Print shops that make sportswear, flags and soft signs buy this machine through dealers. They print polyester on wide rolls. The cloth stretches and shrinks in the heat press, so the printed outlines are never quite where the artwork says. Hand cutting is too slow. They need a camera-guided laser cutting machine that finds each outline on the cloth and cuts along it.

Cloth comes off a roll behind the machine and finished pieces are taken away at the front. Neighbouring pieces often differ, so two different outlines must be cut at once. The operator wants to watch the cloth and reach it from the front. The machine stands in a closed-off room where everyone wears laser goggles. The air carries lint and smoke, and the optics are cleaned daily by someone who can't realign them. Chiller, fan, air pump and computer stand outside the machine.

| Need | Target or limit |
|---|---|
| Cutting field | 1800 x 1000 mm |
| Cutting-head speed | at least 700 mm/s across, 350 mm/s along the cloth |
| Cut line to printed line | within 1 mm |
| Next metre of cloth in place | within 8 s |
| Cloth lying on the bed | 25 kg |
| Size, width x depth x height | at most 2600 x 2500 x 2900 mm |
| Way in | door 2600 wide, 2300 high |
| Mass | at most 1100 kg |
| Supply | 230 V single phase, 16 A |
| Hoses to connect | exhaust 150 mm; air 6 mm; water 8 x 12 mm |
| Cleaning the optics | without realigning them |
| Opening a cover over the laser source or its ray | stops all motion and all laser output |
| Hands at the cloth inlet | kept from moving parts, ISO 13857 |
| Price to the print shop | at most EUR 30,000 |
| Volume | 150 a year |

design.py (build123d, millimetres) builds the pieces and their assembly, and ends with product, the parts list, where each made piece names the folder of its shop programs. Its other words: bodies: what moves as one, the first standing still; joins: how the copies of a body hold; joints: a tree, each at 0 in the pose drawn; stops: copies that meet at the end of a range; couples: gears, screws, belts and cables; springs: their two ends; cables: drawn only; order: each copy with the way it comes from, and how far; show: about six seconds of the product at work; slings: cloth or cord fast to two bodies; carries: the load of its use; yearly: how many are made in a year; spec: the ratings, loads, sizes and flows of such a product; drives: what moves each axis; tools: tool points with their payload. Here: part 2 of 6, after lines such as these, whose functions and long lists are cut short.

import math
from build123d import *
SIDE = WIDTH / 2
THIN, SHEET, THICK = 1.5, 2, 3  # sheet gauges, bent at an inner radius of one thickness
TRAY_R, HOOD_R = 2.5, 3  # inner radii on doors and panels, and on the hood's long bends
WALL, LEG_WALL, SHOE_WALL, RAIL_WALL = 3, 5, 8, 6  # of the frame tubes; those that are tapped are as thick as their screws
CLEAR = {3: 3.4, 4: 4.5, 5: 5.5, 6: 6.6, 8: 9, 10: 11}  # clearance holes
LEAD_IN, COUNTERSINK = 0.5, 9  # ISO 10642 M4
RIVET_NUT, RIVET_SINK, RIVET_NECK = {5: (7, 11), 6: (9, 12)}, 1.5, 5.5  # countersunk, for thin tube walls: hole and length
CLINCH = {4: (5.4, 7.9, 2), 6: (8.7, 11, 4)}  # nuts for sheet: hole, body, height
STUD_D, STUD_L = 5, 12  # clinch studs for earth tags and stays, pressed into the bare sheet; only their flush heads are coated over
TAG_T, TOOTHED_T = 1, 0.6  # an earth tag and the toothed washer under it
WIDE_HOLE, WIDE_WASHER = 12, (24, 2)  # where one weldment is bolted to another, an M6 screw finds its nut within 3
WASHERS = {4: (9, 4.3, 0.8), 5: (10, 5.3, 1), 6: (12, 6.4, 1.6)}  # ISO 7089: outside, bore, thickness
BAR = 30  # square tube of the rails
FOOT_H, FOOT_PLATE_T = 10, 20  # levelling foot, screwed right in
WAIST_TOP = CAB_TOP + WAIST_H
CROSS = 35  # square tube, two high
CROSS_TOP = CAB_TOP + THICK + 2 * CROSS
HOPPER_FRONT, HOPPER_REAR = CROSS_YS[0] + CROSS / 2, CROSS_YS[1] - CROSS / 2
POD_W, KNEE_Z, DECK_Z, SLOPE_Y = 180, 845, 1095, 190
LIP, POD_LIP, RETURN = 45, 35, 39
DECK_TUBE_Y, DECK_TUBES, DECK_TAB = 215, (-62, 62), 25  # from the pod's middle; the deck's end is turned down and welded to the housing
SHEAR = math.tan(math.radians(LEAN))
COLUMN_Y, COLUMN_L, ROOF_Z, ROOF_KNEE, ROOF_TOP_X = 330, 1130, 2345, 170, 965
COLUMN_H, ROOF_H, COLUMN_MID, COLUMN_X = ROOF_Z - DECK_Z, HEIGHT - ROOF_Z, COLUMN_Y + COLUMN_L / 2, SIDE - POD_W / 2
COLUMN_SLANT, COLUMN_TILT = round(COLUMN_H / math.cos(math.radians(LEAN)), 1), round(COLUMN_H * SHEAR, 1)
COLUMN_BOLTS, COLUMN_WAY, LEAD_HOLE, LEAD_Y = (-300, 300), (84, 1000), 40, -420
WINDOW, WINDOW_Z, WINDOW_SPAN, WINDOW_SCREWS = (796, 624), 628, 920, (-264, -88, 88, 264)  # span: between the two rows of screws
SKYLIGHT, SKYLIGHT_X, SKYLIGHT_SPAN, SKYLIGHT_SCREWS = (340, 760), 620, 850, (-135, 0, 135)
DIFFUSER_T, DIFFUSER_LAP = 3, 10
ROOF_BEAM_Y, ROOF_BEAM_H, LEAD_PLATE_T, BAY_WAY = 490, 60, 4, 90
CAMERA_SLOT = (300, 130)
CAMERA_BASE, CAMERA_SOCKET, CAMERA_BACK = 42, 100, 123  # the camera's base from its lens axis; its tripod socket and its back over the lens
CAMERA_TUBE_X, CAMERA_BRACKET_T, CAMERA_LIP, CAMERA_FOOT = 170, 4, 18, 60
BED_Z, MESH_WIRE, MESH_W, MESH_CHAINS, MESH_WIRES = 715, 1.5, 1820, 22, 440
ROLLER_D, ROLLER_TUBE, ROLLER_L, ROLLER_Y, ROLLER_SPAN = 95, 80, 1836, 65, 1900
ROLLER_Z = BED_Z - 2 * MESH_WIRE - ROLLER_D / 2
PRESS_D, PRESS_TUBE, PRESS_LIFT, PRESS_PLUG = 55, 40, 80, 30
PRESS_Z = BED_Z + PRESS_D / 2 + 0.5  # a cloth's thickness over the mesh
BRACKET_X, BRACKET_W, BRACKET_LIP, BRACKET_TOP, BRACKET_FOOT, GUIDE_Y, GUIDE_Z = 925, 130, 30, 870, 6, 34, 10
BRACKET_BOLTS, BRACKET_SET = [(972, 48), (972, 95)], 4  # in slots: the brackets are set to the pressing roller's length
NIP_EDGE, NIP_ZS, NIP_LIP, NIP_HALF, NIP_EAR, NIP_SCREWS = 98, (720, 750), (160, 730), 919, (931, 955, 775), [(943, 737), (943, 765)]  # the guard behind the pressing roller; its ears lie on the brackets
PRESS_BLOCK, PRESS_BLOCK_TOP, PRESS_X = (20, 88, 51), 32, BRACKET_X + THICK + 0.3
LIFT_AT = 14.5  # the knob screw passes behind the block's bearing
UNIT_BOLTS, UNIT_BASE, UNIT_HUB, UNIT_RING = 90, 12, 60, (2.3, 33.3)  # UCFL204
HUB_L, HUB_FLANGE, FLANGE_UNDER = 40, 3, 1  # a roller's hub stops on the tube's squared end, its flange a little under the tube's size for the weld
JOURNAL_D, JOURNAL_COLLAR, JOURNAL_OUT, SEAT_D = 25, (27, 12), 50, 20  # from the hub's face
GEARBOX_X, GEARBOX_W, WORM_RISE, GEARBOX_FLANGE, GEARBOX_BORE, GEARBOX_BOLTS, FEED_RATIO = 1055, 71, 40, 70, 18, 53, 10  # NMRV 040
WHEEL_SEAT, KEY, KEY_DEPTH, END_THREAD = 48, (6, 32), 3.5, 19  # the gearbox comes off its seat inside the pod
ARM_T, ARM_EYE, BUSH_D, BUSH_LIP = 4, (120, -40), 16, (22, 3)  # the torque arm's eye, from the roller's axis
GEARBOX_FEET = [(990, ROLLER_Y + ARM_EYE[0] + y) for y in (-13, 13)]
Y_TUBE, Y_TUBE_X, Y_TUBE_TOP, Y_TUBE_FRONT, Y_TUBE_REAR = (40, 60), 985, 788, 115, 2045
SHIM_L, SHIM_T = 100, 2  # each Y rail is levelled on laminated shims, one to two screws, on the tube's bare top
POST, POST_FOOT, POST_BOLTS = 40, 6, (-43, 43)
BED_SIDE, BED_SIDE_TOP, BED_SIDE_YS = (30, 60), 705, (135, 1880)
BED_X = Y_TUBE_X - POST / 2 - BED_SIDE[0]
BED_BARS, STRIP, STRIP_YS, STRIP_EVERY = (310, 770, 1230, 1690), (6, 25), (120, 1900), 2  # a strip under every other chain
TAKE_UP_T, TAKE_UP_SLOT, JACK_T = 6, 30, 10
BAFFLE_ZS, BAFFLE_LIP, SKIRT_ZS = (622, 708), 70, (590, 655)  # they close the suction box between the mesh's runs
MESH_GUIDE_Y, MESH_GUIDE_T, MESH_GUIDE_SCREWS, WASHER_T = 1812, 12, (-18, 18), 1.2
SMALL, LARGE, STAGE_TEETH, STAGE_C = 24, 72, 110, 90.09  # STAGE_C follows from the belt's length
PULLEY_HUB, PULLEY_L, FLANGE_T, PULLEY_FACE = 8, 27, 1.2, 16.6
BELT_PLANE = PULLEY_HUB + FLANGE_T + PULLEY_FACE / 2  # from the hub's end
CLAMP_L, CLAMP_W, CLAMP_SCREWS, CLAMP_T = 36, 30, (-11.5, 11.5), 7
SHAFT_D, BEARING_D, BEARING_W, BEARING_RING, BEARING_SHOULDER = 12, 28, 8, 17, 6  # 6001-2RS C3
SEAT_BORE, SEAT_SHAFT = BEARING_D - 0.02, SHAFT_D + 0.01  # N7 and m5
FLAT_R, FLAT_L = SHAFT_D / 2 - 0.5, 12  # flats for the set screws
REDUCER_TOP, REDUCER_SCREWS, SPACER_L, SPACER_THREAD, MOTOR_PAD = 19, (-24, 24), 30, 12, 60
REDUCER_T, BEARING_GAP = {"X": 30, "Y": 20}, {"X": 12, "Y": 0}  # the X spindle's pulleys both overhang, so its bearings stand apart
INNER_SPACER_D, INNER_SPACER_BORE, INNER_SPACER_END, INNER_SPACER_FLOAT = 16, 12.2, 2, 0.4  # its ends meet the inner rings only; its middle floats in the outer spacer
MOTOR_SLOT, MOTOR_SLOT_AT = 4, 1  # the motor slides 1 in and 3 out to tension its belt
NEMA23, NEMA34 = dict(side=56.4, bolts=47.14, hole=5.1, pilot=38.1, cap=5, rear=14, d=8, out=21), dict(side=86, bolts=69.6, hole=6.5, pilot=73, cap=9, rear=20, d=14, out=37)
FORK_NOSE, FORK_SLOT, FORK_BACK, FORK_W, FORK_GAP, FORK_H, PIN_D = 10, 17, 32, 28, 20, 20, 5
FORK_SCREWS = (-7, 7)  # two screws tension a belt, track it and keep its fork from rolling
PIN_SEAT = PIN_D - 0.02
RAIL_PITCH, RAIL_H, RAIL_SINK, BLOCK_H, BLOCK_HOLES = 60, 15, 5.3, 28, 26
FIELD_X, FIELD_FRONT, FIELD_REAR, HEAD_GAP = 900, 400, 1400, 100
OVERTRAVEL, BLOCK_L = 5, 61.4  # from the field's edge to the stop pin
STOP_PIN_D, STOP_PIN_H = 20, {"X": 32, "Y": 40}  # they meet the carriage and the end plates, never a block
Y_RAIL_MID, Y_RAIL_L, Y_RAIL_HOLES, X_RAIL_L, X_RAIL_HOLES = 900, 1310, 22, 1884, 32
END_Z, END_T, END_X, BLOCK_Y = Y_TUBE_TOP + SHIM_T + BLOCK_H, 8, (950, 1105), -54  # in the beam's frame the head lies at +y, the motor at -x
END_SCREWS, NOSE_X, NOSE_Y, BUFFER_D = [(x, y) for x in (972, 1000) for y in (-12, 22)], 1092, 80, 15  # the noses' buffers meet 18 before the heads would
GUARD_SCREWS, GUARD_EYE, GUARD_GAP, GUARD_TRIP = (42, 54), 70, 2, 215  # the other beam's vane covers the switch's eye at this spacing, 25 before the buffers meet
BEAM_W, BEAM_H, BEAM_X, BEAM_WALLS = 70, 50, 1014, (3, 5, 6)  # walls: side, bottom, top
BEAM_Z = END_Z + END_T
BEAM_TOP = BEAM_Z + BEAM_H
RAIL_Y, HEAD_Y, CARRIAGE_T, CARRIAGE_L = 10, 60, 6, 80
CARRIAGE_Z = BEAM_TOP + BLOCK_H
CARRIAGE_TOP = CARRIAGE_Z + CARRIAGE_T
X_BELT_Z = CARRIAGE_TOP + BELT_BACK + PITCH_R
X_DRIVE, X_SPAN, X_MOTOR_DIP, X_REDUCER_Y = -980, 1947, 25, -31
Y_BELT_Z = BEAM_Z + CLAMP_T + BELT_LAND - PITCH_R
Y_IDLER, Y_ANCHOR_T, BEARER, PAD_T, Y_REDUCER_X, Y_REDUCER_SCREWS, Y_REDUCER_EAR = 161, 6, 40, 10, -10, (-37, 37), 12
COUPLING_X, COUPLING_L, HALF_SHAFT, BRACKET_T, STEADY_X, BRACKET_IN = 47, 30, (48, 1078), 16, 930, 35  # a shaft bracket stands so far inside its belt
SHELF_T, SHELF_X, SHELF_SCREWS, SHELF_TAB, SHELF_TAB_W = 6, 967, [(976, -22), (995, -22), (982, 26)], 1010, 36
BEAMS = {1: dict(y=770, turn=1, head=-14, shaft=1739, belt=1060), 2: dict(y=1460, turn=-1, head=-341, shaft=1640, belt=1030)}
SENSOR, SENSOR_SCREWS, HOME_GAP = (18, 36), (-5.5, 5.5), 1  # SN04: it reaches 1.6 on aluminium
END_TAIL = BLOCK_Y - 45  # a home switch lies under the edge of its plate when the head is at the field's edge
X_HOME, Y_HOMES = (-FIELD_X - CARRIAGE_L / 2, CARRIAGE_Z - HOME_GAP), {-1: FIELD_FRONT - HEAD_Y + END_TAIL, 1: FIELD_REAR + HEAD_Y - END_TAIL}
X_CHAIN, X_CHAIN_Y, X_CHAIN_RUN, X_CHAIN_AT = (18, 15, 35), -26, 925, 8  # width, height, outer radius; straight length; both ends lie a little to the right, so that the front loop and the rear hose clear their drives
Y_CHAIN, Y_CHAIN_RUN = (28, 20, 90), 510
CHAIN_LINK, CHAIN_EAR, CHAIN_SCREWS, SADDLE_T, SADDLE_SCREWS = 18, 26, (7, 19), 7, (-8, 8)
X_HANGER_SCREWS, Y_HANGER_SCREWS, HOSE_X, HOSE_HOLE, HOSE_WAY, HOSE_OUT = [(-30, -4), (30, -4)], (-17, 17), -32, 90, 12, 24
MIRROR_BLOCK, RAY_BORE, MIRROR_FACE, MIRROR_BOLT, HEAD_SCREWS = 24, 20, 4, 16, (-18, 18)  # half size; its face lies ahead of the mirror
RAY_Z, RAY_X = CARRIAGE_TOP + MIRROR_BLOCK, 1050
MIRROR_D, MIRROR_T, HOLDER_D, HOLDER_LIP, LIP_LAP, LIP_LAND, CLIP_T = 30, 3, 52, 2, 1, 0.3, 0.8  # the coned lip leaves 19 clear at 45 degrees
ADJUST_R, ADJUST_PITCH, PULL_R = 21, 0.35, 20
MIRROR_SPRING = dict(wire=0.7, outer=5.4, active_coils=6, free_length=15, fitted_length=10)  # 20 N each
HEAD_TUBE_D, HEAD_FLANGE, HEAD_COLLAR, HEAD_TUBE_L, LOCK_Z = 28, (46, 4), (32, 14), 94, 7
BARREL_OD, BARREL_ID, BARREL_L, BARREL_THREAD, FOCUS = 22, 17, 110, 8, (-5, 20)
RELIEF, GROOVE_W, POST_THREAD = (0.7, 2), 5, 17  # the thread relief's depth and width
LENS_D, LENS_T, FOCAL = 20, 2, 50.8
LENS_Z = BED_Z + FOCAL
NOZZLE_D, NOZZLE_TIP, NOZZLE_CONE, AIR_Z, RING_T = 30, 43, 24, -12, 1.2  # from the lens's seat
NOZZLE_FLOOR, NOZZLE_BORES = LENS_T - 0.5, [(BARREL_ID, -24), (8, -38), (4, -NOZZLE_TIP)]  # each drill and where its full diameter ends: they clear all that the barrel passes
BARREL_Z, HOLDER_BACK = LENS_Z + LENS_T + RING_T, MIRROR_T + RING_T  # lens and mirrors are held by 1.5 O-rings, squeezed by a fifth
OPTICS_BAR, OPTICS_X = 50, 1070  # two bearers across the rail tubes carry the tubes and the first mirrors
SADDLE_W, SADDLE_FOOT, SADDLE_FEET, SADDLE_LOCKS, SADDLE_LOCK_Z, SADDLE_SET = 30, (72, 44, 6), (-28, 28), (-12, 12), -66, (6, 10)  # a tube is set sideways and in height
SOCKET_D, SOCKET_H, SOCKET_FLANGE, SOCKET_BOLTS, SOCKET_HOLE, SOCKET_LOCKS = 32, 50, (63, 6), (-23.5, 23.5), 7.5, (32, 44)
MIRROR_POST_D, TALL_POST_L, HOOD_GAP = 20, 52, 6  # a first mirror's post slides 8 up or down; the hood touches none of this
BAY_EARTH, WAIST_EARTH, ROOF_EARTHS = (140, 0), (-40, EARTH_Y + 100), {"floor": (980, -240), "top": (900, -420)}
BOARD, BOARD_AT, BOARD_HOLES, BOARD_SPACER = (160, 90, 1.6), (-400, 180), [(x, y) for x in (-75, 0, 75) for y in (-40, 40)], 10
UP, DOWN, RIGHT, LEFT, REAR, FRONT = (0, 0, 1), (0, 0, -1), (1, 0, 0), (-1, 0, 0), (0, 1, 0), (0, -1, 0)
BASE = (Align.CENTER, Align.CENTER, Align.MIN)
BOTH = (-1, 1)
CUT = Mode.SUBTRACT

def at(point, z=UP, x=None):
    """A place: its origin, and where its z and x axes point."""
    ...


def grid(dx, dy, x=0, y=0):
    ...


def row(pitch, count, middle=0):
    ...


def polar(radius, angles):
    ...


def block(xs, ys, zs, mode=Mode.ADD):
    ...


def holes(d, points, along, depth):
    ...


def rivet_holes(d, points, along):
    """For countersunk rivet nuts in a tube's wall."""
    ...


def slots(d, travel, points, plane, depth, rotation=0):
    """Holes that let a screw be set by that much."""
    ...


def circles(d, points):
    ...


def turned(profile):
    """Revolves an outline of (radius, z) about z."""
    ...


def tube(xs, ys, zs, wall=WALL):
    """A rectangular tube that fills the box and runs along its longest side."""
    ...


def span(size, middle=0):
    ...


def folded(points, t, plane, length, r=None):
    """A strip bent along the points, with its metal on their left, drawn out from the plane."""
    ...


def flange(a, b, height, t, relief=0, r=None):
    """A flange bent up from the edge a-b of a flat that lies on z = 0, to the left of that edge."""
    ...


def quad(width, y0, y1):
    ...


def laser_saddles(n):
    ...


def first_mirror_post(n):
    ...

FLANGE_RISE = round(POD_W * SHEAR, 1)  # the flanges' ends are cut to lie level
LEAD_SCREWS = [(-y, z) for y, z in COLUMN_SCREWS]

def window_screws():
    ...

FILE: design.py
def make_column_inner_wall():
    with BuildPart() as wall:
        with BuildSketch():
            Polygon(*quad(COLUMN_L - 2 * THIN, FLANGE_RISE, COLUMN_SLANT + FLANGE_RISE - 0.2), align=None)
            with Locations((0, WINDOW_Z)):
                Rectangle(*WINDOW, mode=CUT)
                circles(CLEAR[4], window_screws())
        extrude(amount=THIN)
    return wall.part


def make_column_plate():  # foot and head of a column; the diffuser and the lamps pass through it
    with BuildPart() as plate:
        with BuildSketch():
            RectangleRounded(POD_W - 4, COLUMN_L - 2 * THIN, 3)
            RectangleRounded(*COLUMN_WAY, 8, mode=CUT)
            circles(CLEAR[6], [(x, y) for x in DECK_TUBES for y in COLUMN_BOLTS])
        extrude(amount=THICK)
    return plate.part


def diffuser(width, length, screws):
    with BuildPart() as pane:
        with BuildSketch():
            Rectangle(width + 2 * DIFFUSER_LAP, length + 2 * DIFFUSER_LAP)
            circles(5, screws)
        extrude(amount=DIFFUSER_T)
    return pane.part


def make_column_diffuser():
    return diffuser(WINDOW_SPAN, WINDOW[1], window_screws())


def make_lead_plate():  # the column's leads are tied to it
    (x1, y0), *_, (x0, y1) = LEAD_SCREWS
    with BuildPart() as plate:
        with BuildSketch():
            with Locations(((x0 + x1) / 2, (y0 + y1) / 2)):
                RectangleRounded(x1 - x0 + 16, y1 - y0 + 16, 3)
                circles(8, [(-12, 0), (12, 0)])
            circles(4, LEAD_SCREWS)
        extrude(amount=LEAD_PLATE_T)
    return plate.part


ROOF_X, HEAD_X = SIDE - COLUMN_TILT, COLUMN_X - COLUMN_TILT  # half the roof's width; a column's middle at its head
ROOF_SIDE = [(ROOF_X, 0.1), (round(ROOF_X - ROOF_KNEE * SHEAR, 1), ROOF_KNEE), (ROOF_TOP_X, ROOF_H)]
ROOF_LINE = ROOF_SIDE + [(-x, z) for x, z in ROOF_SIDE[::-1]]


def make_roof_top():
    """Top, chamfers and ends; the origin is the middle of the roof's underside."""
    with BuildPart() as top:
        folded(ROOF_LINE, THIN, Plane.XZ.offset(THIN - COLUMN_L / 2), COLUMN_L - 2 * THIN)
        holes(STUD_D, [(*ROOF_EARTHS["top"], ROOF_H)], DOWN, THIN)
    return top.part


def make_roof_face():
    with BuildPart() as face:
        with BuildSketch():
            Polygon(*ROOF_LINE, align=None)
        extrude(amount=THIN)
    return face.part


def skylight_screws():
    return [(x, s * SKYLIGHT_SPAN / 2) for x in SKYLIGHT_SCREWS for s in BOTH]


def make_roof_floor():
    with BuildPart() as floor:
        with BuildSketch():
            Rectangle(2 * ROOF_X - 4 * THIN, COLUMN_L - 3 * THIN)
            SlotOverall(*CAMERA_SLOT, mode=CUT)
            for s in BOTH:
                with Locations((s * SKYLIGHT_X, 0)):
                    Rectangle(*SKYLIGHT, mode=CUT)
                    circles(CLEAR[4], skylight_screws())
                with Locations((s * HEAD_X, 0)):
                    circles(CLEAR[6], [(x, y) for x in DECK_TUBES for y in COLUMN_BOLTS])
                    circles(LEAD_HOLE, [(0, LEAD_Y)])
            circles(STUD_D, [ROOF_EARTHS["floor"]])
        extrude(amount=THIN)
    return floor.part


def make_roof_beam():
    with BuildPart() as beam:
        tube(span(2 * (HEAD_X + DECK_TUBES[0] + BAR / 2)), span(BAR), (0, ROOF_BEAM_H))
    return beam.part


def make_camera_tube():  # from one roof beam to the other
    with BuildPart() as bar:
        tube(span(BAR), span(2 * ROOF_BEAM_Y - BAR), (0, BAR))
    return bar.part


def cleat(length):
    """Takes the column's bolts."""
    with BuildPart() as bar:
        tube(span(BAR), span(length), (0, BAR))
        rivet_holes(6, [(0, y, 0) for y in COLUMN_BOLTS], UP)
    return bar.part


def make_roof_cleat():
    return cleat(2 * ROOF_BEAM_Y - BAR)


def make_cover_cleat():
    return cleat(COLUMN_L - 2 * THIN)


def make_roof_diffuser():
    return diffuser(SKYLIGHT[0], SKYLIGHT_SPAN, skylight_screws())


def make_camera_bracket():
    """It spans the camera tubes; y = 0 meets the camera's base, and the lip on the camera's back keeps it from turning on its screw"""
    t, half = CAMERA_BRACKET_T, CAMERA_TUBE_X + BAR / 2
    with BuildPart() as bracket:
        folded([(-CAMERA_LIP, CAMERA_BACK), (0, CAMERA_BACK), (0, THIN + BAR), (CAMERA_FOOT, THIN + BAR)], t, Plane.YZ.offset(-half), 2 * half)
        holes(6.8, [(0, 0, CAMERA_SOCKET)], REAR, t)  # 1/4-20 tripod screw
    return bracket.part


# ---------------------------------------------------------------- bed frame and conveyor
STOP_REACH = OVERTRAVEL + STOP_PIN_D / 2
Y_STOPS = [Y_HOMES[s] + s * STOP_REACH for s in BOTH]
SENSOR_DROP = 32  # from a home switch's face to its screws


def y_tube(side):
    with BuildPart() as bearer:
        tube(span(Y_TUBE[0]), (Y_TUBE_FRONT, Y_TUBE_REAR), (-Y_TUBE[1], 0), RAIL_WALL)
        holes(4, [(0, y, 0) for y in row(RAIL_PITCH, Y_RAIL_HOLES, Y_RAIL_MID)], DOWN, RAIL_WALL)
        holes(6, [(0, y, 0) for y in Y_STOPS], DOWN, RAIL_WALL)
        holes(6, [(side * (BEAMS[2]["belt"] - BRACKET_IN - Y_TUBE_X), BEAMS[2]["shaft"] + y, 0) for y in REDUCER_SCREWS], DOWN, RAIL_WALL)
        holes(3, [(-side * Y_TUBE[0] / 2, Y_HOMES[side] + y, END_Z - HOME_GAP - SENSOR_DROP - 6 - Y_TUBE_TOP) for y in SENSOR_SCREWS], (side, 0, 0), RAIL_WALL)
    return bearer.part


def make_left_rail_tube():
    return y_tube(-1)


def make_right_rail_tube():
    return y_tube(1)


POST_Z = CROSS_TOP + POST_FOOT


def make_post():
    with BuildPart() as post:
        tube(span(POST), span(BAR), (0, Y_TUBE_TOP - Y_TUBE[1] - POST_Z))
    return post.part


def make_post_foot():
    with BuildPart() as foot:
        with BuildSketch():
            RectangleRounded(POST_BOLTS[1] * 2 + 30, CROSS - 1, 3)
            circles(WIDE_HOLE, [(x, 0) for x in POST_BOLTS])
        extrude(amount=POST_FOOT)
    return foot.part


def make_idler_anchor():
    """Closes the rail tube's front end and takes both Y idlers' screws. x is outward from the tube's middle, y up from its top."""
    half, belts, z = Y_TUBE[0] / 2, [beam["belt"] - Y_TUBE_X for beam in BEAMS.values()], Y_BELT_Z - Y_TUBE_TOP
    with BuildPart() as anchor:
        with BuildSketch():
            Polygon((-half, -Y_TUBE[1]), (half, -Y_TUBE[1]), (max(belts) + 16, z - 14), (max(belts) + 16, z + 14), (half, z + 14), (-half, 0), align=None)
            fillet(vertices(), 3)
            circles(CLEAR[5], [(x + dx, z) for x in belts for dx in FORK_SCREWS])
        extrude(amount=Y_ANCHOR_T)
    return anchor.part


def make_shaft_bearer():
    with BuildPart() as bearer:
        tube(span(2 * Y_TUBE_X - Y_TUBE[0]), span(BEARER), (-BEARER, 0))
    return bearer.part


def tapped_pad(width, screws):
    """Welded to the bed frame, so that what stands on it is screwed down from above."""
    with BuildPart() as pad:
        with BuildSketch():
            RectangleRounded(width, 2 * screws[1] + 18, 2)
            circles(6, [(0, y) for y in screws])
        extrude(amount=-PAD_T)
    return pad.part


def make_bearing_pad():
    return tapped_pad(2 * (BEAMS[1]["belt"] - BRACKET_IN - Y_TUBE_X) - Y_TUBE[0], REDUCER_SCREWS)


def make_reducer_pad():
    return tapped_pad(REDUCER_T["Y"], Y_REDUCER_SCREWS)


def make_optics_bearer():
    """Its middle lies halfway between a tube's axis and its mirror's post; it is drilled for either hand"""
    saddles = [(x + dx, MIRROR_BOLT / 2) for x, _ in laser_saddles(1) for dx in SADDLE_FEET]
    socket = [(first_mirror_post(1)[0] + dx, -MIRROR_BOLT / 2) for dx in SOCKET_BOLTS]
    with BuildPart() as bearer:
        tube(span(2 * OPTICS_X), span(OPTICS_BAR), (-OPTICS_BAR, 0), LEG_WALL)
        holes(5, [(s * x, y, 0) for s in BOTH for x, y in saddles + socket], DOWN, LEG_WALL)
    return bearer.part


def make_bed_side():
    with BuildPart() as side:
        tube(span(BED_SIDE[0]), BED_SIDE_YS, (-BED_SIDE[1], 0))
        rivet_holes(5, [(0, MESH_GUIDE_Y + y, 0) for y in MESH_GUIDE_SCREWS], DOWN)
    return side.part


def make_mesh_guide():
    """Keeps the mesh's edge on its track. x = 0 is the bed side's middle, -x is inward"""
    edge, half = MESH_W / 2 + 0.3 - BED_X - BED_SIDE[0] / 2, MESH_GUIDE_SCREWS[1] + 17
    with BuildPart() as guide:
        with BuildSketch():
            Polygon((edge, 15 - half), (edge + 5, -half), (BED_SIDE[0] / 2, -half), (BED_SIDE[0] / 2, half), (edge + 5, half), (edge, half - 15), align=None)
            fillet(vertices(), 3)
            circles(7, [(0, y) for y in MESH_GUIDE_SCREWS])  # it can be set to the mesh by 1 each way; the screw head still bears over solid plastic
        extrude(amount=MESH_GUIDE_T)
    return guide.part


def make_bed_bar():
    with BuildPart() as bar:
        tube(span(2 * BED_X), span(BAR), (-BAR, 0))
    return bar.part


def make_bed_strip():
    with BuildPart() as strip:
        block(span(STRIP[0]), STRIP_YS, (-STRIP[1], 0))
    return strip.part


def make_bed_baffle():
    """Closes an end of the suction box; y = 0 is the bed bar's outer face, and its lip lies over the mesh's lower run"""
    low, top = BAFFLE_ZS
    with BuildPart() as baffle:
        folded([(0, top), (0, low), (BAFFLE_LIP, low)], THIN, Plane.YZ.offset(THIN - BED_X), 2 * (BED_X - THIN), TRAY_R)
        for x in STRIP_XS:
            block(span(STRIP[0] + 1, x), (0, THIN), (STRIP_TOP - STRIP[1] - 0.5, top), CUT)
    return baffle.part


def make_bed_skirt():  # closes a side of the suction box, down to the hopper's rim
    with BuildPart() as skirt:
        with BuildSketch():
            RectangleRounded(HOPPER_REAR - HOPPER_FRONT - 6, SKIRT_ZS[1] - SKIRT_ZS[0], 3)
        extrude(amount=THIN)
    return skirt.part


def make_take_up_plate():  # the origin is the rear roller's axis
    with BuildPart() as plate:
        with BuildSketch():
            Polygon((-190, -22), (-70, -62), (40, -62), (40, 62), (-70, 62), (-190, 32), align=None)
            fillet(vertices(), 5)
            with Locations(*[(0, s * UNIT_BOLTS / 2) for s in BOTH]):
                SlotCenterToCenter(TAKE_UP_SLOT, CLEAR[10], mode=CUT)
            with Locations((TAKE_UP_SLOT, 0)):
                SlotCenterToCenter(3 * TAKE_UP_SLOT, JOURNAL_D + 10, mode=CUT)
        extrude(amount=TAKE_UP_T)
    return plate.part


def make_jack_plate():
    with BuildPart() as plate:
        with BuildSketch():
            RectangleRounded(*BED_SIDE, WALL)
            circles(10, [(0, ROLLER_Z - BED_SIDE_TOP + BED_SIDE[1] / 2)])
        extrude(amount=JACK_T)
    return plate.part


UNIT_STUDS = [(s * UNIT_BOLTS / 2, ROLLER_Z) for s in BOTH]  # pressed in: the roller's end leaves no room for a key


def make_roller_bracket():
    """A channel: x across from the roller's axis, y the height over the floor, z outward."""
    flat = quad(BRACKET_W - 4 * THICK, WAIST_TOP + BRACKET_FOOT, BRACKET_TOP)
    with BuildPart() as bracket:
        with BuildSketch():
            Polygon(*flat, align=None)
            circles(JOURNAL_D + 10, [(0, ROLLER_Z)])
            circles(10, UNIT_STUDS)
            with Locations((0, PRESS_Z + PRESS_LIFT / 2 + 5)):
                SlotCenterToCenter(PRESS_LIFT + 20, 22, rotation=90, mode=CUT)
            with Locations(*[(s * GUIDE_Y, PRESS_Z + GUIDE_Z + PRESS_LIFT / 2 - 2) for s in BOTH]):
                SlotCenterToCenter(PRESS_LIFT + 3.8, 6.3, rotation=90, mode=CUT)
        extrude(amount=THICK)
        for a, b in ((flat[1], flat[2]), (flat[3], flat[0])):
            flange(a, b, BRACKET_LIP, THICK)
        for s in BOTH:  # for the nip guard, either hand
            holes(3, [(s * BRACKET_W / 2, z, x - BRACKET_X) for x, z in NIP_SCREWS], (-s, 0, 0), THICK)
    return bracket.part


def make_nip_guard():
    """Keeps hands from where the front rollers draw the cloth in; its lip lets a curled edge slide under"""
    face, (low, high), (x0, x1, top) = ROLLER_Y + BRACKET_W / 2, NIP_ZS, NIP_EAR
    with BuildPart() as guard:
        folded([(NIP_EDGE, high), (face, high), (face, low), NIP_LIP], SHEET, Plane.YZ.offset(-x1), 2 * x1)
        for s in BOTH:
            block((s * NIP_HALF, s * (x1 + 1)), (NIP_EDGE - 1, face + 10), (high - 3, high + 5), CUT)
            block((s * x0, s * x1), (face, face + SHEET), (high - 10, top))
        holes(CLEAR[3], [(s * x, face, z) for s in BOTH for x, z in NIP_SCREWS], REAR, SHEET)
    return guard.part


def make_bracket_foot():
    """x outward from the bracket's web, y along the depth."""
    lip = BRACKET_LIP
    with BuildPart() as foot:
        with BuildSketch():
            Polygon((0, 0), (lip, 0), (lip, POD_LIP + 2), (60, POD_LIP + 2), (60, BRACKET_W), (0, BRACKET_W), align=None)
            fillet(vertices(), 2)
        extrude(amount=BRACKET_FOOT)
        slots(CLEAR[6], BRACKET_SET, [(x - BRACKET_X, y) for x, y in BRACKET_BOLTS], Plane.XY, BRACKET_FOOT)
    return foot.part


def make_bracket_cap():
    with BuildPart() as cap:
        with BuildSketch():
            Rectangle(BRACKET_LIP, BRACKET_W, align=(Align.MIN, Align.CENTER))
            fillet(vertices(), 2)
            circles(CLEAR[6], [(PRESS_X + LIFT_AT - BRACKET_X, 0)])
        extrude(amount=BRACKET_FOOT)
    return cap.part


def round_tube(outside, inside, half):
    with BuildPart() as length:
        with BuildSketch():
            Circle(outside / 2)
            Circle(inside / 2, mode=CUT)
        extrude(amount=half, both=True)
    return length.part


def make_roller_tube():
    return round_tube(ROLLER_TUBE, ROLLER_TUBE - 2 * WALL, ROLLER_L / 2 - HUB_FLANGE)


def make_roller_sleeve():
    return round_tube(ROLLER_D, ROLLER_TUBE + 0.1, ROLLER_L / 2)


def make_press_tube():
    return round_tube(PRESS_TUBE, PRESS_TUBE - 2 * SHEET, ROLLER_L / 2 - HUB_FLANGE)


def make_press_sleeve():
    return round_tube(PRESS_D, PRESS_TUBE + 0.1, ROLLER_L / 2)


def stepped(steps, start=0):
    """A shaft's outline from (diameter, end) pairs, with a lead-in on every outer corner."""
    outline, c = [(0, start)], LEAD_IN
    for k, (d, end) in enumerate(steps):
        before, after = (steps[k - 1][0] if k else 0), (steps[k + 1][0] if k + 1 < len(steps) else 0)
        outline += [(d / 2 - c, start), (d / 2, start + c)] if d - before > 2 * c else [(d / 2, start)]
        outline += [(d / 2, end - c), (d / 2 - c, end)] if d - after > 2 * c else [(d / 2, end)]
        start = end
    return outline + [(0, start)]


def make_roller_hub():  # z = 0 is the roller's end; reamed for its journal
    with BuildPart() as hub:
        turned(stepped([(ROLLER_TUBE - 2 * WALL - 0.2, -HUB_FLANGE), (ROLLER_TUBE - FLANGE_UNDER, 0)], -HUB_L))
        holes(JOURNAL_D, [(0, 0, 0)], DOWN, HUB_L)
    return hub.part


JOURNAL_ROOT = [(JOURNAL_D + 0.03, 0), JOURNAL_COLLAR]  # pressed into the hub up to its collar, and welded there


def make_journal():
    with BuildPart() as journal:
        turned(stepped([*JOURNAL_ROOT, (SEAT_D - 0.02, JOURNAL_OUT)], -HUB_L))
    return journal.part


WHEEL_L = GEARBOX_W + 6
WHEEL_SHOULDER = GEARBOX_X - WHEEL_L / 2 - ROLLER_L / 2
KEY_AT, JOURNAL_END = WHEEL_SHOULDER + WHEEL_SEAT / 2, WHEEL_SHOULDER + WHEEL_SEAT


def make_drive_journal():
    with BuildPart() as journal:
        turned(stepped([*JOURNAL_ROOT, (SEAT_D - 0.02, WHEEL_SHOULDER), (GEARBOX_BORE - 0.03, JOURNAL_END)], -HUB_L))
        holes(6, [(0, 0, JOURNAL_END)], DOWN, END_THREAD)
        with BuildSketch(Plane(at((0, GEARBOX_BORE / 2 - KEY_DEPTH, KEY_AT), REAR, UP))):  # DIN 6885 keyway
            SlotOverall(KEY[1], KEY[0])
        extrude(amount=5, mode=CUT)
    return journal.part


PRESS_SHOULDER = PRESS_X - ROLLER_L / 2  # from the roller's end


def make_press_journal():
    with BuildPart() as journal:
        turned(stepped([(PRESS_TUBE - 2 * SHEET - 0.2, -HUB_FLANGE), (PRESS_TUBE - FLANGE_UNDER, 0), (16, PRESS_SHOULDER), (SEAT_SHAFT, PRESS_SHOULDER + BEARING_W)], -PRESS_PLUG))
    return journal.part


def bearing_seat(depth, thickness):
    """For 6001 bearings, from z = 0 down to a shoulder that clears the inner ring."""
    holes(SEAT_BORE, [(0, 0, 0)], DOWN, depth)
    holes(BEARING_D - BEARING_SHOULDER, [(0, 0, 0)], DOWN, thickness)
    with Locations((0, 0, -LEAD_IN)):
        Cone(SEAT_BORE / 2, SEAT_BORE / 2 + LEAD_IN, LEAD_IN, align=BASE, mode=CUT)


def make_press_block():
    thickness, width, height = PRESS_BLOCK
    with BuildPart() as slide:
        with BuildSketch():
            with Locations((0, PRESS_BLOCK_TOP - height / 2)):
                RectangleRounded(width, height, 4)
        extrude(amount=-thickness)
        bearing_seat(BEARING_W, thickness)
        holes(5, [(s * GUIDE_Y, GUIDE_Z, 0) for s in BOTH], DOWN, thickness)
        holes(6, [(0, PRESS_BLOCK_TOP, -LIFT_AT)], FRONT, PRESS_BLOCK_TOP)  # it climbs the knob screw
        holes(CLEAR[6], [(0, 0, -LIFT_AT)], FRONT, height - PRESS_BLOCK_TOP)
    return slide.part


def make_torque_arm():
    """The gearbox hangs on its journal and follows it; this arm only keeps it from turning. The origin is the roller's axis"""
    with BuildPart() as arm:
        with BuildSketch():
            half, (x, y), eye = GEARBOX_BOLTS / 2 + 10, ARM_EYE, BUSH_D
            Polygon((-half, -half), (x - 2 * eye, y - eye), (x + eye, y - eye), (x + eye, y + eye), (half + 15, y + eye + 12), (half, half), (-half, half), align=None)
            fillet(vertices(), 8)
            circles(40, [(0, 0)])
            circles(CLEAR[6], grid(GEARBOX_BOLTS, GEARBOX_BOLTS))
            circles(BUSH_D, [ARM_EYE])
        extrude(amount=ARM_T)
    return arm.part


BUSH_X = GEARBOX_X - GEARBOX_W / 2 - ARM_T - BUSH_LIP[1]  # the inner end of the arm's bush
EYE_H = ROLLER_Z + ARM_EYE[1] - WAIST_TOP


def make_gearbox_bracket():
    """Anchors the torque arm's bush. The origin lies on the shoe, under the bush's inner end; x is inward"""
    with BuildPart() as bracket:
        folded([(0, EYE_H + 14), (0, 0), (34, 0)], THICK, Plane.XZ.offset(-25), 50)
        holes(CLINCH[6][0], [(0, 0, EYE_H)], RIGHT, THICK)
        slots(CLEAR[6], 4, [(BUSH_X - x, y - ROLLER_Y - ARM_EYE[0]) for x, y in GEARBOX_FEET], Plane.XY, THICK, 90)
    return bracket.part


# ---------------------------------------------------------------- gantry
X_STOPS = [s * (FIELD_X + CARRIAGE_L / 2 + STOP_REACH) for s in BOTH]


def make_beam():
    side, bottom, top = BEAM_WALLS
    with BuildPart() as beam:
        with BuildSketch(Plane.YZ):
            with Locations((0, BEAM_H / 2)):
                RectangleRounded(BEAM_W, BEAM_H, 2)
            with Locations((0, (BEAM_H + bottom - top) / 2)):
                RectangleRounded(BEAM_W - 2 * side, BEAM_H - bottom - top, 1, mode=CUT)
        extrude(amount=BEAM_X, both=True)
        holes(4, [(x, RAIL_Y, BEAM_H) for x in row(RAIL_PITCH, X_RAIL_HOLES)], DOWN, top)
        holes(6, [(x, RAIL_Y, BEAM_H) for x in X_STOPS], DOWN, top)
        holes(4, [(s * (X_CHAIN_AT + x), X_CHAIN_Y, BEAM_H) for s in BOTH for x in CHAIN_SCREWS], DOWN, top)  # the chain lies either way
        holes(HOSE_WAY, [(s * HOSE_HOLE, X_CHAIN_Y, BEAM_H) for s in BOTH], DOWN, top)  # the air hose runs inside the beam
        holes(6, [(X_DRIVE + x, X_REDUCER_Y + REDUCER_T["X"] / 2, BEAM_H) for x in REDUCER_SCREWS], DOWN, top)
        holes(5, [(x, y, BEAM_H) for x, y in SHELF_SCREWS], DOWN, top)
        holes(5, [(s * x, y, 0) for s in BOTH for x, y in END_SCREWS], UP, bottom)
        holes(3, [(X_HOME[0] + x, BEAM_W / 2, X_HOME[1] - SENSOR_DROP - 6 - BEAM_Z) for x in SENSOR_SCREWS], FRONT, side)
    return beam.part


def make_end_plate():
    """The same plate, turned over, serves the other end."""
    inner, outer = END_X
    with BuildPart() as plate:
        with BuildSketch():
            Polygon((inner, END_TAIL), (outer, END_TAIL), (outer, NOSE_Y), (2 * NOSE_X - outer, NOSE_Y), (2 * NOSE_X - outer, BEAM_W / 2), (inner, BEAM_W / 2), align=None)
            fillet(vertices(), 5)
            circles(CLEAR[4], grid(BLOCK_HOLES, BLOCK_HOLES, Y_TUBE_X, BLOCK_Y))
            circles(CLEAR[5], END_SCREWS)
            circles(4, [(beam["belt"] + x, BLOCK_Y) for beam in BEAMS.values() for x in CLAMP_SCREWS])
            circles(CLEAR[4], [(NOSE_X, BLOCK_Y + y) for y in Y_HANGER_SCREWS])
            circles(3, [(NOSE_X, y) for y in GUARD_SCREWS])
        extrude(amount=END_T)
        holes(4, [(NOSE_X, NOSE_Y, END_T / 2)], FRONT, 10)
    return plate.part


def make_guard_vane():
    """It passes over the other beam's guard switch; z = 0 is the end plate's top"""
    rise, height = GUARD_SCREWS[1] + 14, SENSOR[0] + GUARD_GAP
    with BuildPart() as vane:
        folded([(GUARD_SCREWS[0] - 6, 0), (rise, 0), (rise, height), (GUARD_TRIP - GUARD_EYE, height)], SHEET, Plane.YZ.offset(-10), 20)
        holes(CLEAR[3], [(0, y, 0) for y in GUARD_SCREWS], UP, SHEET)
    return vane.part


def make_clamp_cap():
    with BuildPart() as cap:
        with BuildSketch():
            RectangleRounded(CLAMP_L, CLAMP_W + 2, 2)
            circles(CLEAR[4], [(0, y) for y in CLAMP_SCREWS])
        extrude(amount=THICK)
    return cap.part


def motor_holes(motor, x=0):
    return grid(motor["bolts"], motor["bolts"], x)

MOTOR_SLOTS, PAD_END = motor_holes(NEMA23, STAGE_C + MOTOR_SLOT_AT), STAGE_C + MOTOR_PAD / 2 + MOTOR_SLOT


def seat_depth(axis):
    return 2 * BEARING_W + BEARING_GAP[axis]


def make_x_reducer_plate():
    """The origin is the spindle's axis on the large pulley's side; the motor lies outboard and low, under the other beam's ray."""
    foot, half = BEAM_TOP - X_BELT_Z, REDUCER_SCREWS[1] + 7
    motor = Rot(Z=180 + X_MOTOR_DIP)
    near, side, t = STAGE_C - MOTOR_PAD / 2, MOTOR_PAD / 2, REDUCER_T["X"]
    pad = [tuple((motor * Pos(p)).position)[:2] for p in ((near, -side), (PAD_END, -side), (PAD_END, side), (near, side))]
    with BuildPart() as plate:
        with BuildSketch():
            Polygon((half, foot), (half, REDUCER_TOP), (-half - 2, REDUCER_TOP), *pad, (-half - 8, foot), align=None)
            fillet(vertices().filter_by(lambda v: v.X < -half - 4), 6)
        extrude(amount=-t)
        bearing_seat(seat_depth("X"), t)
        slots(CLEAR[4], MOTOR_SLOT, MOTOR_SLOTS, Plane(motor), -t)
        holes(CLEAR[6], [(x, REDUCER_TOP, -t / 2) for x in REDUCER_SCREWS], FRONT, REDUCER_TOP - foot)
    return plate.part


def make_y_reducer_plate():  # x is up from the spindle's axis
    foot, t, toe = Y_TUBE_TOP - Y_BELT_Z, REDUCER_T["Y"], Y_REDUCER_SCREWS[1] + 8
    half = [(foot, toe), (foot + Y_REDUCER_EAR, toe), (foot + Y_REDUCER_EAR, 24), (STAGE_C - MOTOR_PAD / 2, MOTOR_PAD / 2), (PAD_END, MOTOR_PAD / 2)]
    with BuildPart() as plate:
        with BuildSketch():
            Polygon(*[(x, -y) for x, y in half], *half[::-1], align=None)
            fillet(vertices().filter_by(lambda v: abs(v.Y) < toe - 1), 6)
            fillet(vertices().filter_by(lambda v: abs(v.Y) > toe - 1), 2)
        extrude(amount=-t)
        bearing_seat(seat_depth("Y"), t)
        slots(CLEAR[4], MOTOR_SLOT, MOTOR_SLOTS, Plane.XY, -t)
        holes(CLEAR[6], [(foot, y, -t / 2) for y in Y_REDUCER_SCREWS], RIGHT, Y_REDUCER_EAR)
    return plate.part


def make_bearing_spacer():  # between the outer rings
    with BuildPart() as ring:
        turned(stepped([(BEARING_D - 0.1, BEARING_GAP["X"])]))
        holes(BEARING_D - BEARING_SHOULDER, [(0, 0, 0)], UP, BEARING_GAP["X"])
    return ring.part


def make_inner_spacer():
    """Between the inner rings: it carries the force that presses the spindle in, and its middle holds it in line for the spindle's lead-in"""
    length, middle = BEARING_GAP["X"], BEARING_D - BEARING_SHOULDER - 2 * INNER_SPACER_FLOAT
    with BuildPart() as ring:
        turned(stepped([(INNER_SPACER_D, INNER_SPACER_END), (middle, length - INNER_SPACER_END), (INNER_SPACER_D, length)]))
        holes(INNER_SPACER_BORE, [(0, 0, 0)], UP, length)
    return ring.part


def make_shaft_bracket():  # two carry each half shaft, close to its pulley
    foot = Y_TUBE_TOP - Y_BELT_Z
    with BuildPart() as bracket:
        with BuildSketch():
            Polygon(*quad(2 * REDUCER_SCREWS[1] + 16, foot, REDUCER_TOP), align=None)
            fillet(vertices(), 2)
        extrude(amount=-BRACKET_T)
        bearing_seat(BEARING_W, BRACKET_T)
        holes(CLEAR[6], [(x, REDUCER_TOP, -BRACKET_T / 2) for x in REDUCER_SCREWS], FRONT, REDUCER_TOP - foot)
    return bracket.part


STAGE_HUB = PULLEY_L + 1  # the belt stage's hubs end here, from the reducer plate's face
SPINDLE_FLAT = STAGE_HUB - PULLEY_HUB / 2 - FLAT_L / 2
HALF_SHAFT_FLAT = min(beam["belt"] for beam in BEAMS.values()) + BELT_PLANE - PULLEY_HUB - 1 - HALF_SHAFT[0]
OUTPUT_Z = X_REDUCER_Y - RAIL_Y + PULLEY_L - BELT_PLANE  # the output pulley's inner flange, in the reducer's frame
COLLAR_Z = {"X": OUTPUT_Z, "Y": -REDUCER_T["Y"] - 1.5}


def flats(*stretches):
    for zs in stretches:
        block(span(SHAFT_D), (FLAT_R, SHAFT_D), zs, CUT)


def spindle(axis, start, end, *stretches):
    """z = 0 is the reducer plate's face; a collar meets the inner bearing."""
    with BuildPart() as shaft:
        turned(stepped([(SHAFT_D - 0.02, COLLAR_Z[axis]), (16, -seat_depth(axis)), (SEAT_SHAFT, 0), (SHAFT_D - 0.02, end)], start))
        flats(*stretches)
    return shaft.part


def make_x_spindle():
    start, end = OUTPUT_Z - PULLEY_L, PULLEY_L + 2
    return spindle("X", start, end, (start, start + FLAT_L), (SPINDLE_FLAT, end))


def make_y_spindle():  # its ends are round, for the clamp couplings
    return spindle("Y", -COUPLING_X - Y_REDUCER_X + 1, COUPLING_X - Y_REDUCER_X - 1, (SPINDLE_FLAT, SPINDLE_FLAT + FLAT_L))


def make_half_shaft():  # ground shafting, 12 h6; its long flat serves the pulley of either beam
    length = HALF_SHAFT[1] - HALF_SHAFT[0]
    with BuildPart() as shaft:
        Cylinder(SHAFT_D / 2, length, align=BASE)
        flats((HALF_SHAFT_FLAT, length))
    return shaft.part


def make_idler_fork():
    """The idler's axis is y, the belt runs off to +x"""
    with BuildPart() as fork:
        with BuildSketch():
            with Locations(((FORK_NOSE - FORK_BACK) / 2, 0)):
                RectangleRounded(FORK_NOSE + FORK_BACK, FORK_W, 2)
            with Locations((FORK_NOSE, 0)):
                RectangleRounded(2 * (FORK_NOSE + FORK_SLOT), FORK_GAP, 3.5, mode=CUT)
        extrude(amount=FORK_H / 2, both=True)
        holes(PIN_SEAT, [(0, -FORK_W / 2, 0)], REAR, FORK_W)
        holes(5, [(-FORK_BACK, y, 0) for y in FORK_SCREWS], RIGHT, FORK_BACK - FORK_SLOT)
    return fork.part


def make_mirror_shelf():
    """Carries the second mirror on either hand, and anchors the X idler's screws."""
    bend, tab = SHELF_TAB - SHELF_T, span(SHELF_TAB_W, RAIL_Y)
    with BuildPart() as shelf:
        with BuildSketch():
            Polygon((SHELF_X, -32), (bend, -32), (bend, tab[1] + 5), (RAY_X, tab[1] + 5), (RAY_X, HEAD_Y + 30), (bend, HEAD_Y + 30), (SHELF_X, BEAM_W / 2), align=None)
            circles(CLEAR[5], SHELF_SCREWS + [(RAY_X - MIRROR_BOLT, HEAD_Y + s * MIRROR_BOLT) for s in BOTH])
        extrude(amount=SHELF_T)
        flange((bend, tab[0]), (bend, tab[1]), round(X_BELT_Z - BEAM_TOP + 10), SHELF_T)
        holes(CLEAR[5], [(SHELF_TAB, RAIL_Y + y, X_BELT_Z - BEAM_TOP) for y in FORK_SCREWS], RIGHT, SHELF_T)
    return shelf.part


def make_carriage():
    with BuildPart() as plate:
        with BuildSketch():
            Polygon(*quad(CARRIAGE_L, -14, HEAD_Y + MIRROR_BLOCK + 2), align=None)
            fillet(vertices(), 5)
            circles(RAY_BORE, [(0, HEAD_Y)])
            circles(8, [(HOSE_X, HEAD_Y)])
            circles(CLEAR[4], [(0, HEAD_Y + y) for y in HEAD_SCREWS])
            circles(4, X_HANGER_SCREWS + [(0, RAIL_Y + y) for y in CLAMP_SCREWS])
        extrude(amount=CARRIAGE_T)
        with Locations(*[(x, y, CARRIAGE_T) for x, y in grid(BLOCK_HOLES, BLOCK_HOLES, 0, RAIL_Y)]):
            CounterSinkHole(CLEAR[4] / 2, COUNTERSINK / 2, counter_sink_angle=90)
    return plate.part


def chain_top(chain):
    """From a chain's bed to the top of its moving end."""
    return 2 * chain[2] + 0.3 + SADDLE_T


def make_x_hanger():
    """Holds the chain's moving end; z = 0 is the carriage's top."""
    web, top = X_CHAIN_Y + X_CHAIN[0] / 2 + 4, BEAM_TOP + chain_top(X_CHAIN) - CARRIAGE_TOP
    with BuildPart() as hanger:
        folded([(X_CHAIN_Y - 9, top), (web, top), (web, 0), (2, 0)], THIN, Plane.YZ.offset(-36), 72)
        block(span(CLAMP_L + 4), (RAIL_Y - CLAMP_W / 2 - 0.5, 3), (0, THIN), CUT)
        holes(CLEAR[4], [(x, y, 0) for x, y in X_HANGER_SCREWS], UP, THIN)
        holes(CLEAR[3], {(s * X_CHAIN_AT + x, X_CHAIN_Y, top) for s in BOTH for x in SADDLE_SCREWS}, UP, THIN)
    return hanger.part


def make_y_hanger():
    """The origin lies under the end plate, over the chain; x is outward"""
    web, bottom = Y_CHAIN[0] / 2 + 2, WAIST_TOP + chain_top(Y_CHAIN) - END_Z
    with BuildPart() as hanger:
        folded([(-12, bottom), (web, bottom), (web, 0), (-12, 0)], SHEET, Plane.XZ.offset(-24), 48)
        holes(CLINCH[4][0], [(0, y, 0) for y in Y_HANGER_SCREWS], DOWN, SHEET)
        holes(CLEAR[3], [(0, y, bottom) for y in SADDLE_SCREWS], UP, -bottom)  # the upper pair lets the key through
    return hanger.part


# ---------------------------------------------------------------- optics
MIRROR = at((0, 0, 0), (-1, 0, 1), (1, 0, 1))  # in a mirror block: z points out of the mirror's back
PULLS, PUSHES, CLIP_SCREWS = polar(PULL_R, (90, 270)), polar(ADJUST_R, (0, 120, 240)), polar(PULL_R, (60, 180, 300))


def make_mirror_block():
    """The ray comes in along -x, meets the mirror at the origin and leaves along -z. It serves the heads and, on its side, the other mirrors."""
    b, face = MIRROR_BLOCK, MIRROR_FACE * math.sqrt(2)
    with BuildPart() as body:
        with BuildSketch(Plane.XZ):
            Polygon((b, -b), (b, b - face - 4), (b - 2, b - face - 2), (face + 2 - b, 2 - b), (face + 4 - b, -b), align=None)
        extrude(amount=b, both=True)
        holes(RAY_BORE, [(b, 0, 0)], LEFT, b + 2)
        holes(RAY_BORE, [(0, 0, -b)], UP, b + 2)
        holes(CLEAR[5], [(MIRROR_BOLT, -b, -MIRROR_BOLT)], REAR, 2 * b)
        holes(4, [(0, y, -b) for y in HEAD_SCREWS], UP, 9)
        holes(3, [(MIRROR * Pos(x, y, -MIRROR_FACE)).position for x, y in PULLS], (1, 0, -1), 8.5)
    return body.part


def make_mirror_holder():  # z = 0 is the mirror's face
    lip = MIRROR_D / 2 - LIP_LAP
    with BuildPart() as holder:
        turned([(lip + HOLDER_LIP - LIP_LAND, -HOLDER_LIP), (HOLDER_D / 2, -HOLDER_LIP), (HOLDER_D / 2, HOLDER_BACK - LEAD_IN), (HOLDER_D / 2 - LEAD_IN, HOLDER_BACK),
                (MIRROR_D / 2 + 0.4, HOLDER_BACK), (MIRROR_D / 2 + 0.1, HOLDER_BACK - 0.3), (MIRROR_D / 2 + 0.1, 0), (lip, 0), (lip, -LIP_LAND)])
        for d, points in ((CLEAR[3], PULLS), (4, PUSHES), (3, CLIP_SCREWS)):
            holes(d, [(x, y, HOLDER_BACK) for x, y in points], DOWN, HOLDER_BACK + HOLDER_LIP)
    return holder.part


def make_mirror_clip():  # on screws of its own: a mirror comes out for cleaning and the holder stays set
    with BuildPart() as clip:
        with BuildSketch():
            Circle(MIRROR_D / 2 + 0.5)
            with PolarLocations(PULL_R / 2, 3, start_angle=60):
                SlotCenterToCenter(PULL_R, 8)
            circles(CLEAR[3], CLIP_SCREWS)
        extrude(amount=CLIP_T)
    return clip.part


def make_mirror_spring():
    return sleeve(MIRROR_SPRING["outer"], MIRROR_SPRING["outer"] - 2 * MIRROR_SPRING["wire"], MIRROR_SPRING["fitted_length"])


def make_short_post():
    length = RAY_Z - MIRROR_BLOCK - BEAM_TOP - SHELF_T
    with BuildPart() as post:
        turned(stepped([(MIRROR_POST_D, length)]))
        holes(5, [(0, 0, 0)], UP, length)
    return post.part


def make_tall_post():  # it slides and turns in its socket
    with BuildPart() as post:
        turned(stepped([(MIRROR_POST_D - 0.04, TALL_POST_L)]))
        holes(5, [(0, 0, TALL_POST_L)], DOWN, POST_THREAD)
    return post.part


def make_post_socket():
    flange_d, flange_t = SOCKET_FLANGE
    with BuildPart() as socket:
        turned(stepped([(flange_d, flange_t), (SOCKET_D, SOCKET_H)]))
        holes(MIRROR_POST_D, [(0, 0, 0)], UP, SOCKET_H)
        holes(SOCKET_HOLE, [(x, 0, 0) for x in SOCKET_BOLTS], UP, flange_t)
        holes(6, [(SOCKET_D / 2, 0, z) for z in SOCKET_LOCKS], LEFT, SOCKET_D / 2)
    return socket.part


def make_head_tube():
    """It hangs from z = 0; the lens barrel slides in it."""
    r, (flange_d, flange_t), (collar_d, collar_l), c = BARREL_OD / 2, HEAD_FLANGE, HEAD_COLLAR, LEAD_IN
    with BuildPart() as head:
        turned([(r, 0), (r, c - HEAD_TUBE_L), (r + c, -HEAD_TUBE_L), (collar_d / 2 - c, -HEAD_TUBE_L), (collar_d / 2, c - HEAD_TUBE_L), (collar_d / 2, collar_l - HEAD_TUBE_L),
                (HEAD_TUBE_D / 2, collar_l + 8 - HEAD_TUBE_L), (HEAD_TUBE_D / 2, -flange_t), (flange_d / 2, -flange_t), (flange_d / 2, 0)])
        holes(CLEAR[4], [(0, y, 0) for y in HEAD_SCREWS], DOWN, flange_t)
        holes(4, [(collar_d / 2, 0, LOCK_Z - HEAD_TUBE_L)], LEFT, collar_d / 2)
    return head.part


LOCK_AT = CARRIAGE_Z - HEAD_TUBE_L + LOCK_Z - BARREL_Z  # the thumb screw, up the barrel
FLAT_X = BARREL_OD / 2 - 1.5


def make_lens_barrel():
    """M22 x 1 at its lower end; the thumb screw bears in a groove whose ends stop it."""
    r, bore, c, (deep, wide) = BARREL_OD / 2, BARREL_ID / 2, LEAD_IN, RELIEF
    with BuildPart() as barrel:
        turned([(bore, 0), (r - deep, 0), (r, deep), (r, BARREL_THREAD), (r - deep, BARREL_THREAD), (r - deep, BARREL_THREAD + wide), (r - 0.03, BARREL_THREAD + wide),
                (r - 0.03, BARREL_L - c), (r - c, BARREL_L), (bore, BARREL_L)])
        with BuildSketch(Plane(at((FLAT_X, 0, LOCK_AT - sum(FOCUS) / 2), RIGHT, UP))):
            SlotCenterToCenter(FOCUS[1] - FOCUS[0] - 1, GROOVE_W)
        extrude(amount=2, mode=CUT)
    return barrel.part


NOZZLE_TOP = BARREL_Z - LENS_Z + BARREL_THREAD - 1


def make_nozzle():
    """z = 0 is the lens's seat; the air comes in under it."""
    r, c, inside = NOZZLE_D / 2, LEAD_IN, []
    for (d, z), (after, _) in zip(NOZZLE_BORES, NOZZLE_BORES[1:]):
        inside += [(d / 2, z), (after / 2, z - 0.3 * (d - after))]
    with BuildPart() as nozzle:
        turned([(NOZZLE_BORES[-1][0] / 2, -NOZZLE_TIP), (3, -NOZZLE_TIP), (r - 4, -NOZZLE_CONE), (r - c, -NOZZLE_CONE), (r, c - NOZZLE_CONE), (r, NOZZLE_TOP - c), (r - c, NOZZLE_TOP),
                (BARREL_OD / 2, NOZZLE_TOP), (BARREL_OD / 2, NOZZLE_FLOOR), (LENS_D / 2 + 0.1, NOZZLE_FLOOR), (LENS_D / 2 + 0.1, 0), (inside[0][0], 0), *inside])
        holes(5, [(-r, 0, AIR_Z)], RIGHT, r)
    return nozzle.part


# ---------------------------------------------------------------- standard fasteners
CAP_HEAD = {3: (5.5, 2.5), 4: (7, 3), 5: (8.5, 4), 6: (10, 5)}  # ISO 4762: head, key
BUTTON_HEAD = {3: (5.7, 1.65, 2), 4: (7.6, 2.2, 2.5), 10: (17.5, 5.5, 6)}  # ISO 7380: head, height, key
HEXAGON = {4: (7, 3.2, 2.8), 5: (8, 4.7, 3.5), 6: (10, 5.2, 4), 8: (13, 6.8, 5.3), 10: (16, 8.4, 6.4)}  # flats, nut, bolt head


def hexagon(flats, z, height, mode=Mode.ADD):
    with BuildSketch(Plane.XY.offset(z)) as outline:
        RegularPolygon(flats / 2, 6, major_radius=False)
    extrude(outline.sketch, amount=height, mode=mode)


def shank(d, length):
    return [(0, -length), (0.39 * d, -length), (d / 2, 0.12 * d - length)]


def make_cap_screw(d, length):
    head, key = CAP_HEAD[d]
    with BuildPart() as screw:
        turned([*shank(d, length), (d / 2, 0), (head / 2, 0), (head / 2, 0.9 * d), (0.45 * head, d), (0, d)])
        hexagon(key, d, -0.55 * d, CUT)
    return screw.part


def make_button_screw(d, length):
    head, height, key = BUTTON_HEAD[d]
    with BuildPart() as screw:
        turned([*shank(d, length), (d / 2, 0), (head / 2, 0), (head / 2, 0.15 * height), (0.45 * head, 0.4 * height), (0.22 * head, height), (0, height)])
        hexagon(key, height, -0.6 * height, CUT)
    return screw.part


def make_countersunk_screw(d, length):
    with BuildPart() as screw:
        turned([*shank(d, length), (d / 2, -0.62 * d), (1.12 * d, 0), (0, 0)])
        hexagon(2.5, 0, -1.8, CUT)
    return screw.part


def make_hex_bolt(d, length):
    with BuildPart() as bolt:
        turned([*shank(d, length), (d / 2, 0), (0, 0)])
        hexagon(HEXAGON[d][0], 0, HEXAGON[d][2])
    return bolt.part


def make_set_screw(d, length):
    with BuildPart() as screw:
        turned([*shank(d, length), (d / 2, 0), (0, 0)])
        hexagon(d / 2, 0, -0.39 * length, CUT)
    return screw.part


def make_shoulder_screw():  # M5 under the shoulder; z = 0 is the shoulder's seat
    d, length = 6, 4
    with BuildPart() as screw:
        turned([*shank(5, 9), (2.5, 0), (d / 2 - 0.02, 0), (d / 2 - 0.02, length), (5, length), (5, length + 4.5), (0, length + 4.5)])
        hexagon(3, length + 4.5, -2.5, CUT)
    return screw.part


def make_nut(d):
    with BuildPart() as nut:
        hexagon(HEXAGON[d][0], 0, HEXAGON[d][1])
        holes(d, [(0, 0, 0)], UP, d)
    return nut.part


def make_lock_nut(d):  # ISO 7040
    flats, height, _ = HEXAGON[d]
    with BuildPart() as nut:
        add(make_nut(d))
        turned([(d / 2, height), (flats / 2 - 0.5, height), (0.4 * flats, height + 0.3 * d), (d / 2, height + 0.3 * d)])
    return nut.part


def make_rivet_nut(d):  # its head lies flush at z = 0; without the collar that its neck folds into
    hole, length = RIVET_NUT[d]
    with BuildPart() as nut:
        turned([(0.56 * d, 0), (hole / 2 + RIVET_SINK, 0), (hole / 2, -RIVET_SINK), (hole / 2, -length), (d / 2, -length), (d / 2, -RIVET_NECK), (0.56 * d, -RIVET_NECK)])
    return nut.part


def make_clinch_nut(d):
    hole, body, height = CLINCH[d]
    with BuildPart() as nut:
        turned([(d / 2, -0.9), (hole / 2, -0.9), (hole / 2, 0), (body / 2, 0), (body / 2, height), (d / 2, height)])
    return nut.part


def make_stud(d=STUD_D, length=STUD_L):  # z = 0 is the sheet's outer face; without the head that sinks into the sheet
    with BuildPart() as pin:
        turned([(0, 0), (d / 2, 0), (d / 2, length - 0.6), (d / 2 - 0.6, length), (0, length)])
    return pin.part


def thumb_screw(d, length, head, height, collar=0):
    with BuildPart() as screw:
        turned([*shank(d, length), (d / 2, 0), (0.9 * d, 0), *([(0.9 * d, collar)] if collar else []), (head / 2, collar), (head / 2, collar + height), (0, collar + height)])
        holes(head / 10, [(x, y, collar) for x, y in polar(head / 2, range(0, 360, 30))], UP, height)
    return screw.part


def make_adjuster():
    return thumb_screw(4, 14, 10, 7)


def make_focus_screw():
    return thumb_screw(4, 10, 10, 10)


def make_knob_screw():
    return thumb_screw(6, 110, 24, 14, 16)


def make_camera_screw():  # 1/4-20
    return thumb_screw(6.35, 9, 24, 6, 4)


def sleeve(outside, inside, length):
    with BuildPart() as ring:
        Cylinder(outside / 2, length, align=BASE)
        holes(inside, [(0, 0, 0)], UP, length)
    return ring.part


def make_washer(d):
    return sleeve(*WASHERS[d])


def make_shaft_washer():
    return sleeve(WIDE_WASHER[0], CLEAR[6], WIDE_WASHER[1])


def make_toothed_washer():  # DIN 6798 A, pressed flat; without its teeth
    return sleeve(*WASHERS[5][:2], TOOTHED_T)


def make_rail_shim():
    with BuildPart() as shim:
        with BuildSketch():
            Rectangle(SHIM_L, RAIL_H)
            circles(CLEAR[4], [(x, 0) for x in row(RAIL_PITCH, 2)])
        extrude(amount=SHIM_T)
    return shim.part


def make_guide_washer():  # ISO 7093
    return sleeve(15, 5.3, WASHER_T)


def make_motor_spacer():  # tapped at both ends
    with BuildPart() as spacer:
        Cylinder(7 / 2, SPACER_L, align=BASE)
        holes(4, [(0, 0, 0)], UP, SPACER_THREAD)
        holes(4, [(0, 0, SPACER_L)], DOWN, SPACER_THREAD)
    return spacer.part


def make_board_spacer():
    return sleeve(6, 3.2, BOARD_SPACER)


def make_idler_pin():
    with BuildPart() as pin:
        turned(stepped([(PIN_D, FORK_W)]))
    return pin.part


def make_key():
    with BuildPart() as key:
        with BuildSketch():
            SlotOverall(KEY[1], KEY[0])
        extrude(amount=KEY[0])
    return key.part


def make_foot():
    with BuildPart() as foot:
        turned([(0, 0), (22, 0), (22, 5), (14, FOOT_H), (8, FOOT_H), (8, 69), (7, 70), (0, 70)])
    return foot.part


def rubber_pin(stud_d, stud_l, d, height):
    with BuildPart() as pin:
        turned([*shank(stud_d, stud_l), (stud_d / 2, 0), (d / 2, 0), (d / 2, height - 1), (d / 2 - 1, height), (0, height)])
    return pin.part


def make_buffer():
    return rubber_pin(4, 6, BUFFER_D, BUFFER_D)


def make_x_stop_pin():
    return rubber_pin(6, 8, STOP_PIN_D, STOP_PIN_H["X"])


def make_y_stop_pin():
    return rubber_pin(6, 8, STOP_PIN_D, STOP_PIN_H["Y"])


def make_arm_bush():
    """Rubber on a steel sleeve; one goes into each side of the arm, whose face is z = 0."""
    r, (lip_d, lip_t) = BUSH_D / 2, BUSH_LIP
    with BuildPart() as bush:
        turned([(3.1, -ARM_T / 2), (r, -ARM_T / 2), (r, 0), (lip_d / 2, 0), (lip_d / 2, lip_t), (3.1, lip_t)])
    return bush.part


# ---------------------------------------------------------------- bought fittings
def ring_nut(d, flats, height):
    with BuildPart() as nut:
        hexagon(flats, 0, height)
        holes(d, [(0, 0, 0)], UP, height)
    return nut.part


def make_gland():  # M20 x 1.5
    with BuildPart() as gland:
        turned([(6.5, -10), (10, -10), (10, 0), (11, 0), (11, 18), (8, 24), (6.5, 24)])
        hexagon(24, 0, 5)
        holes(13, [(0, 0, 0)], UP, 5)
    return gland.part


def make_gland_nut():
    return ring_nut(20, 26, 5)
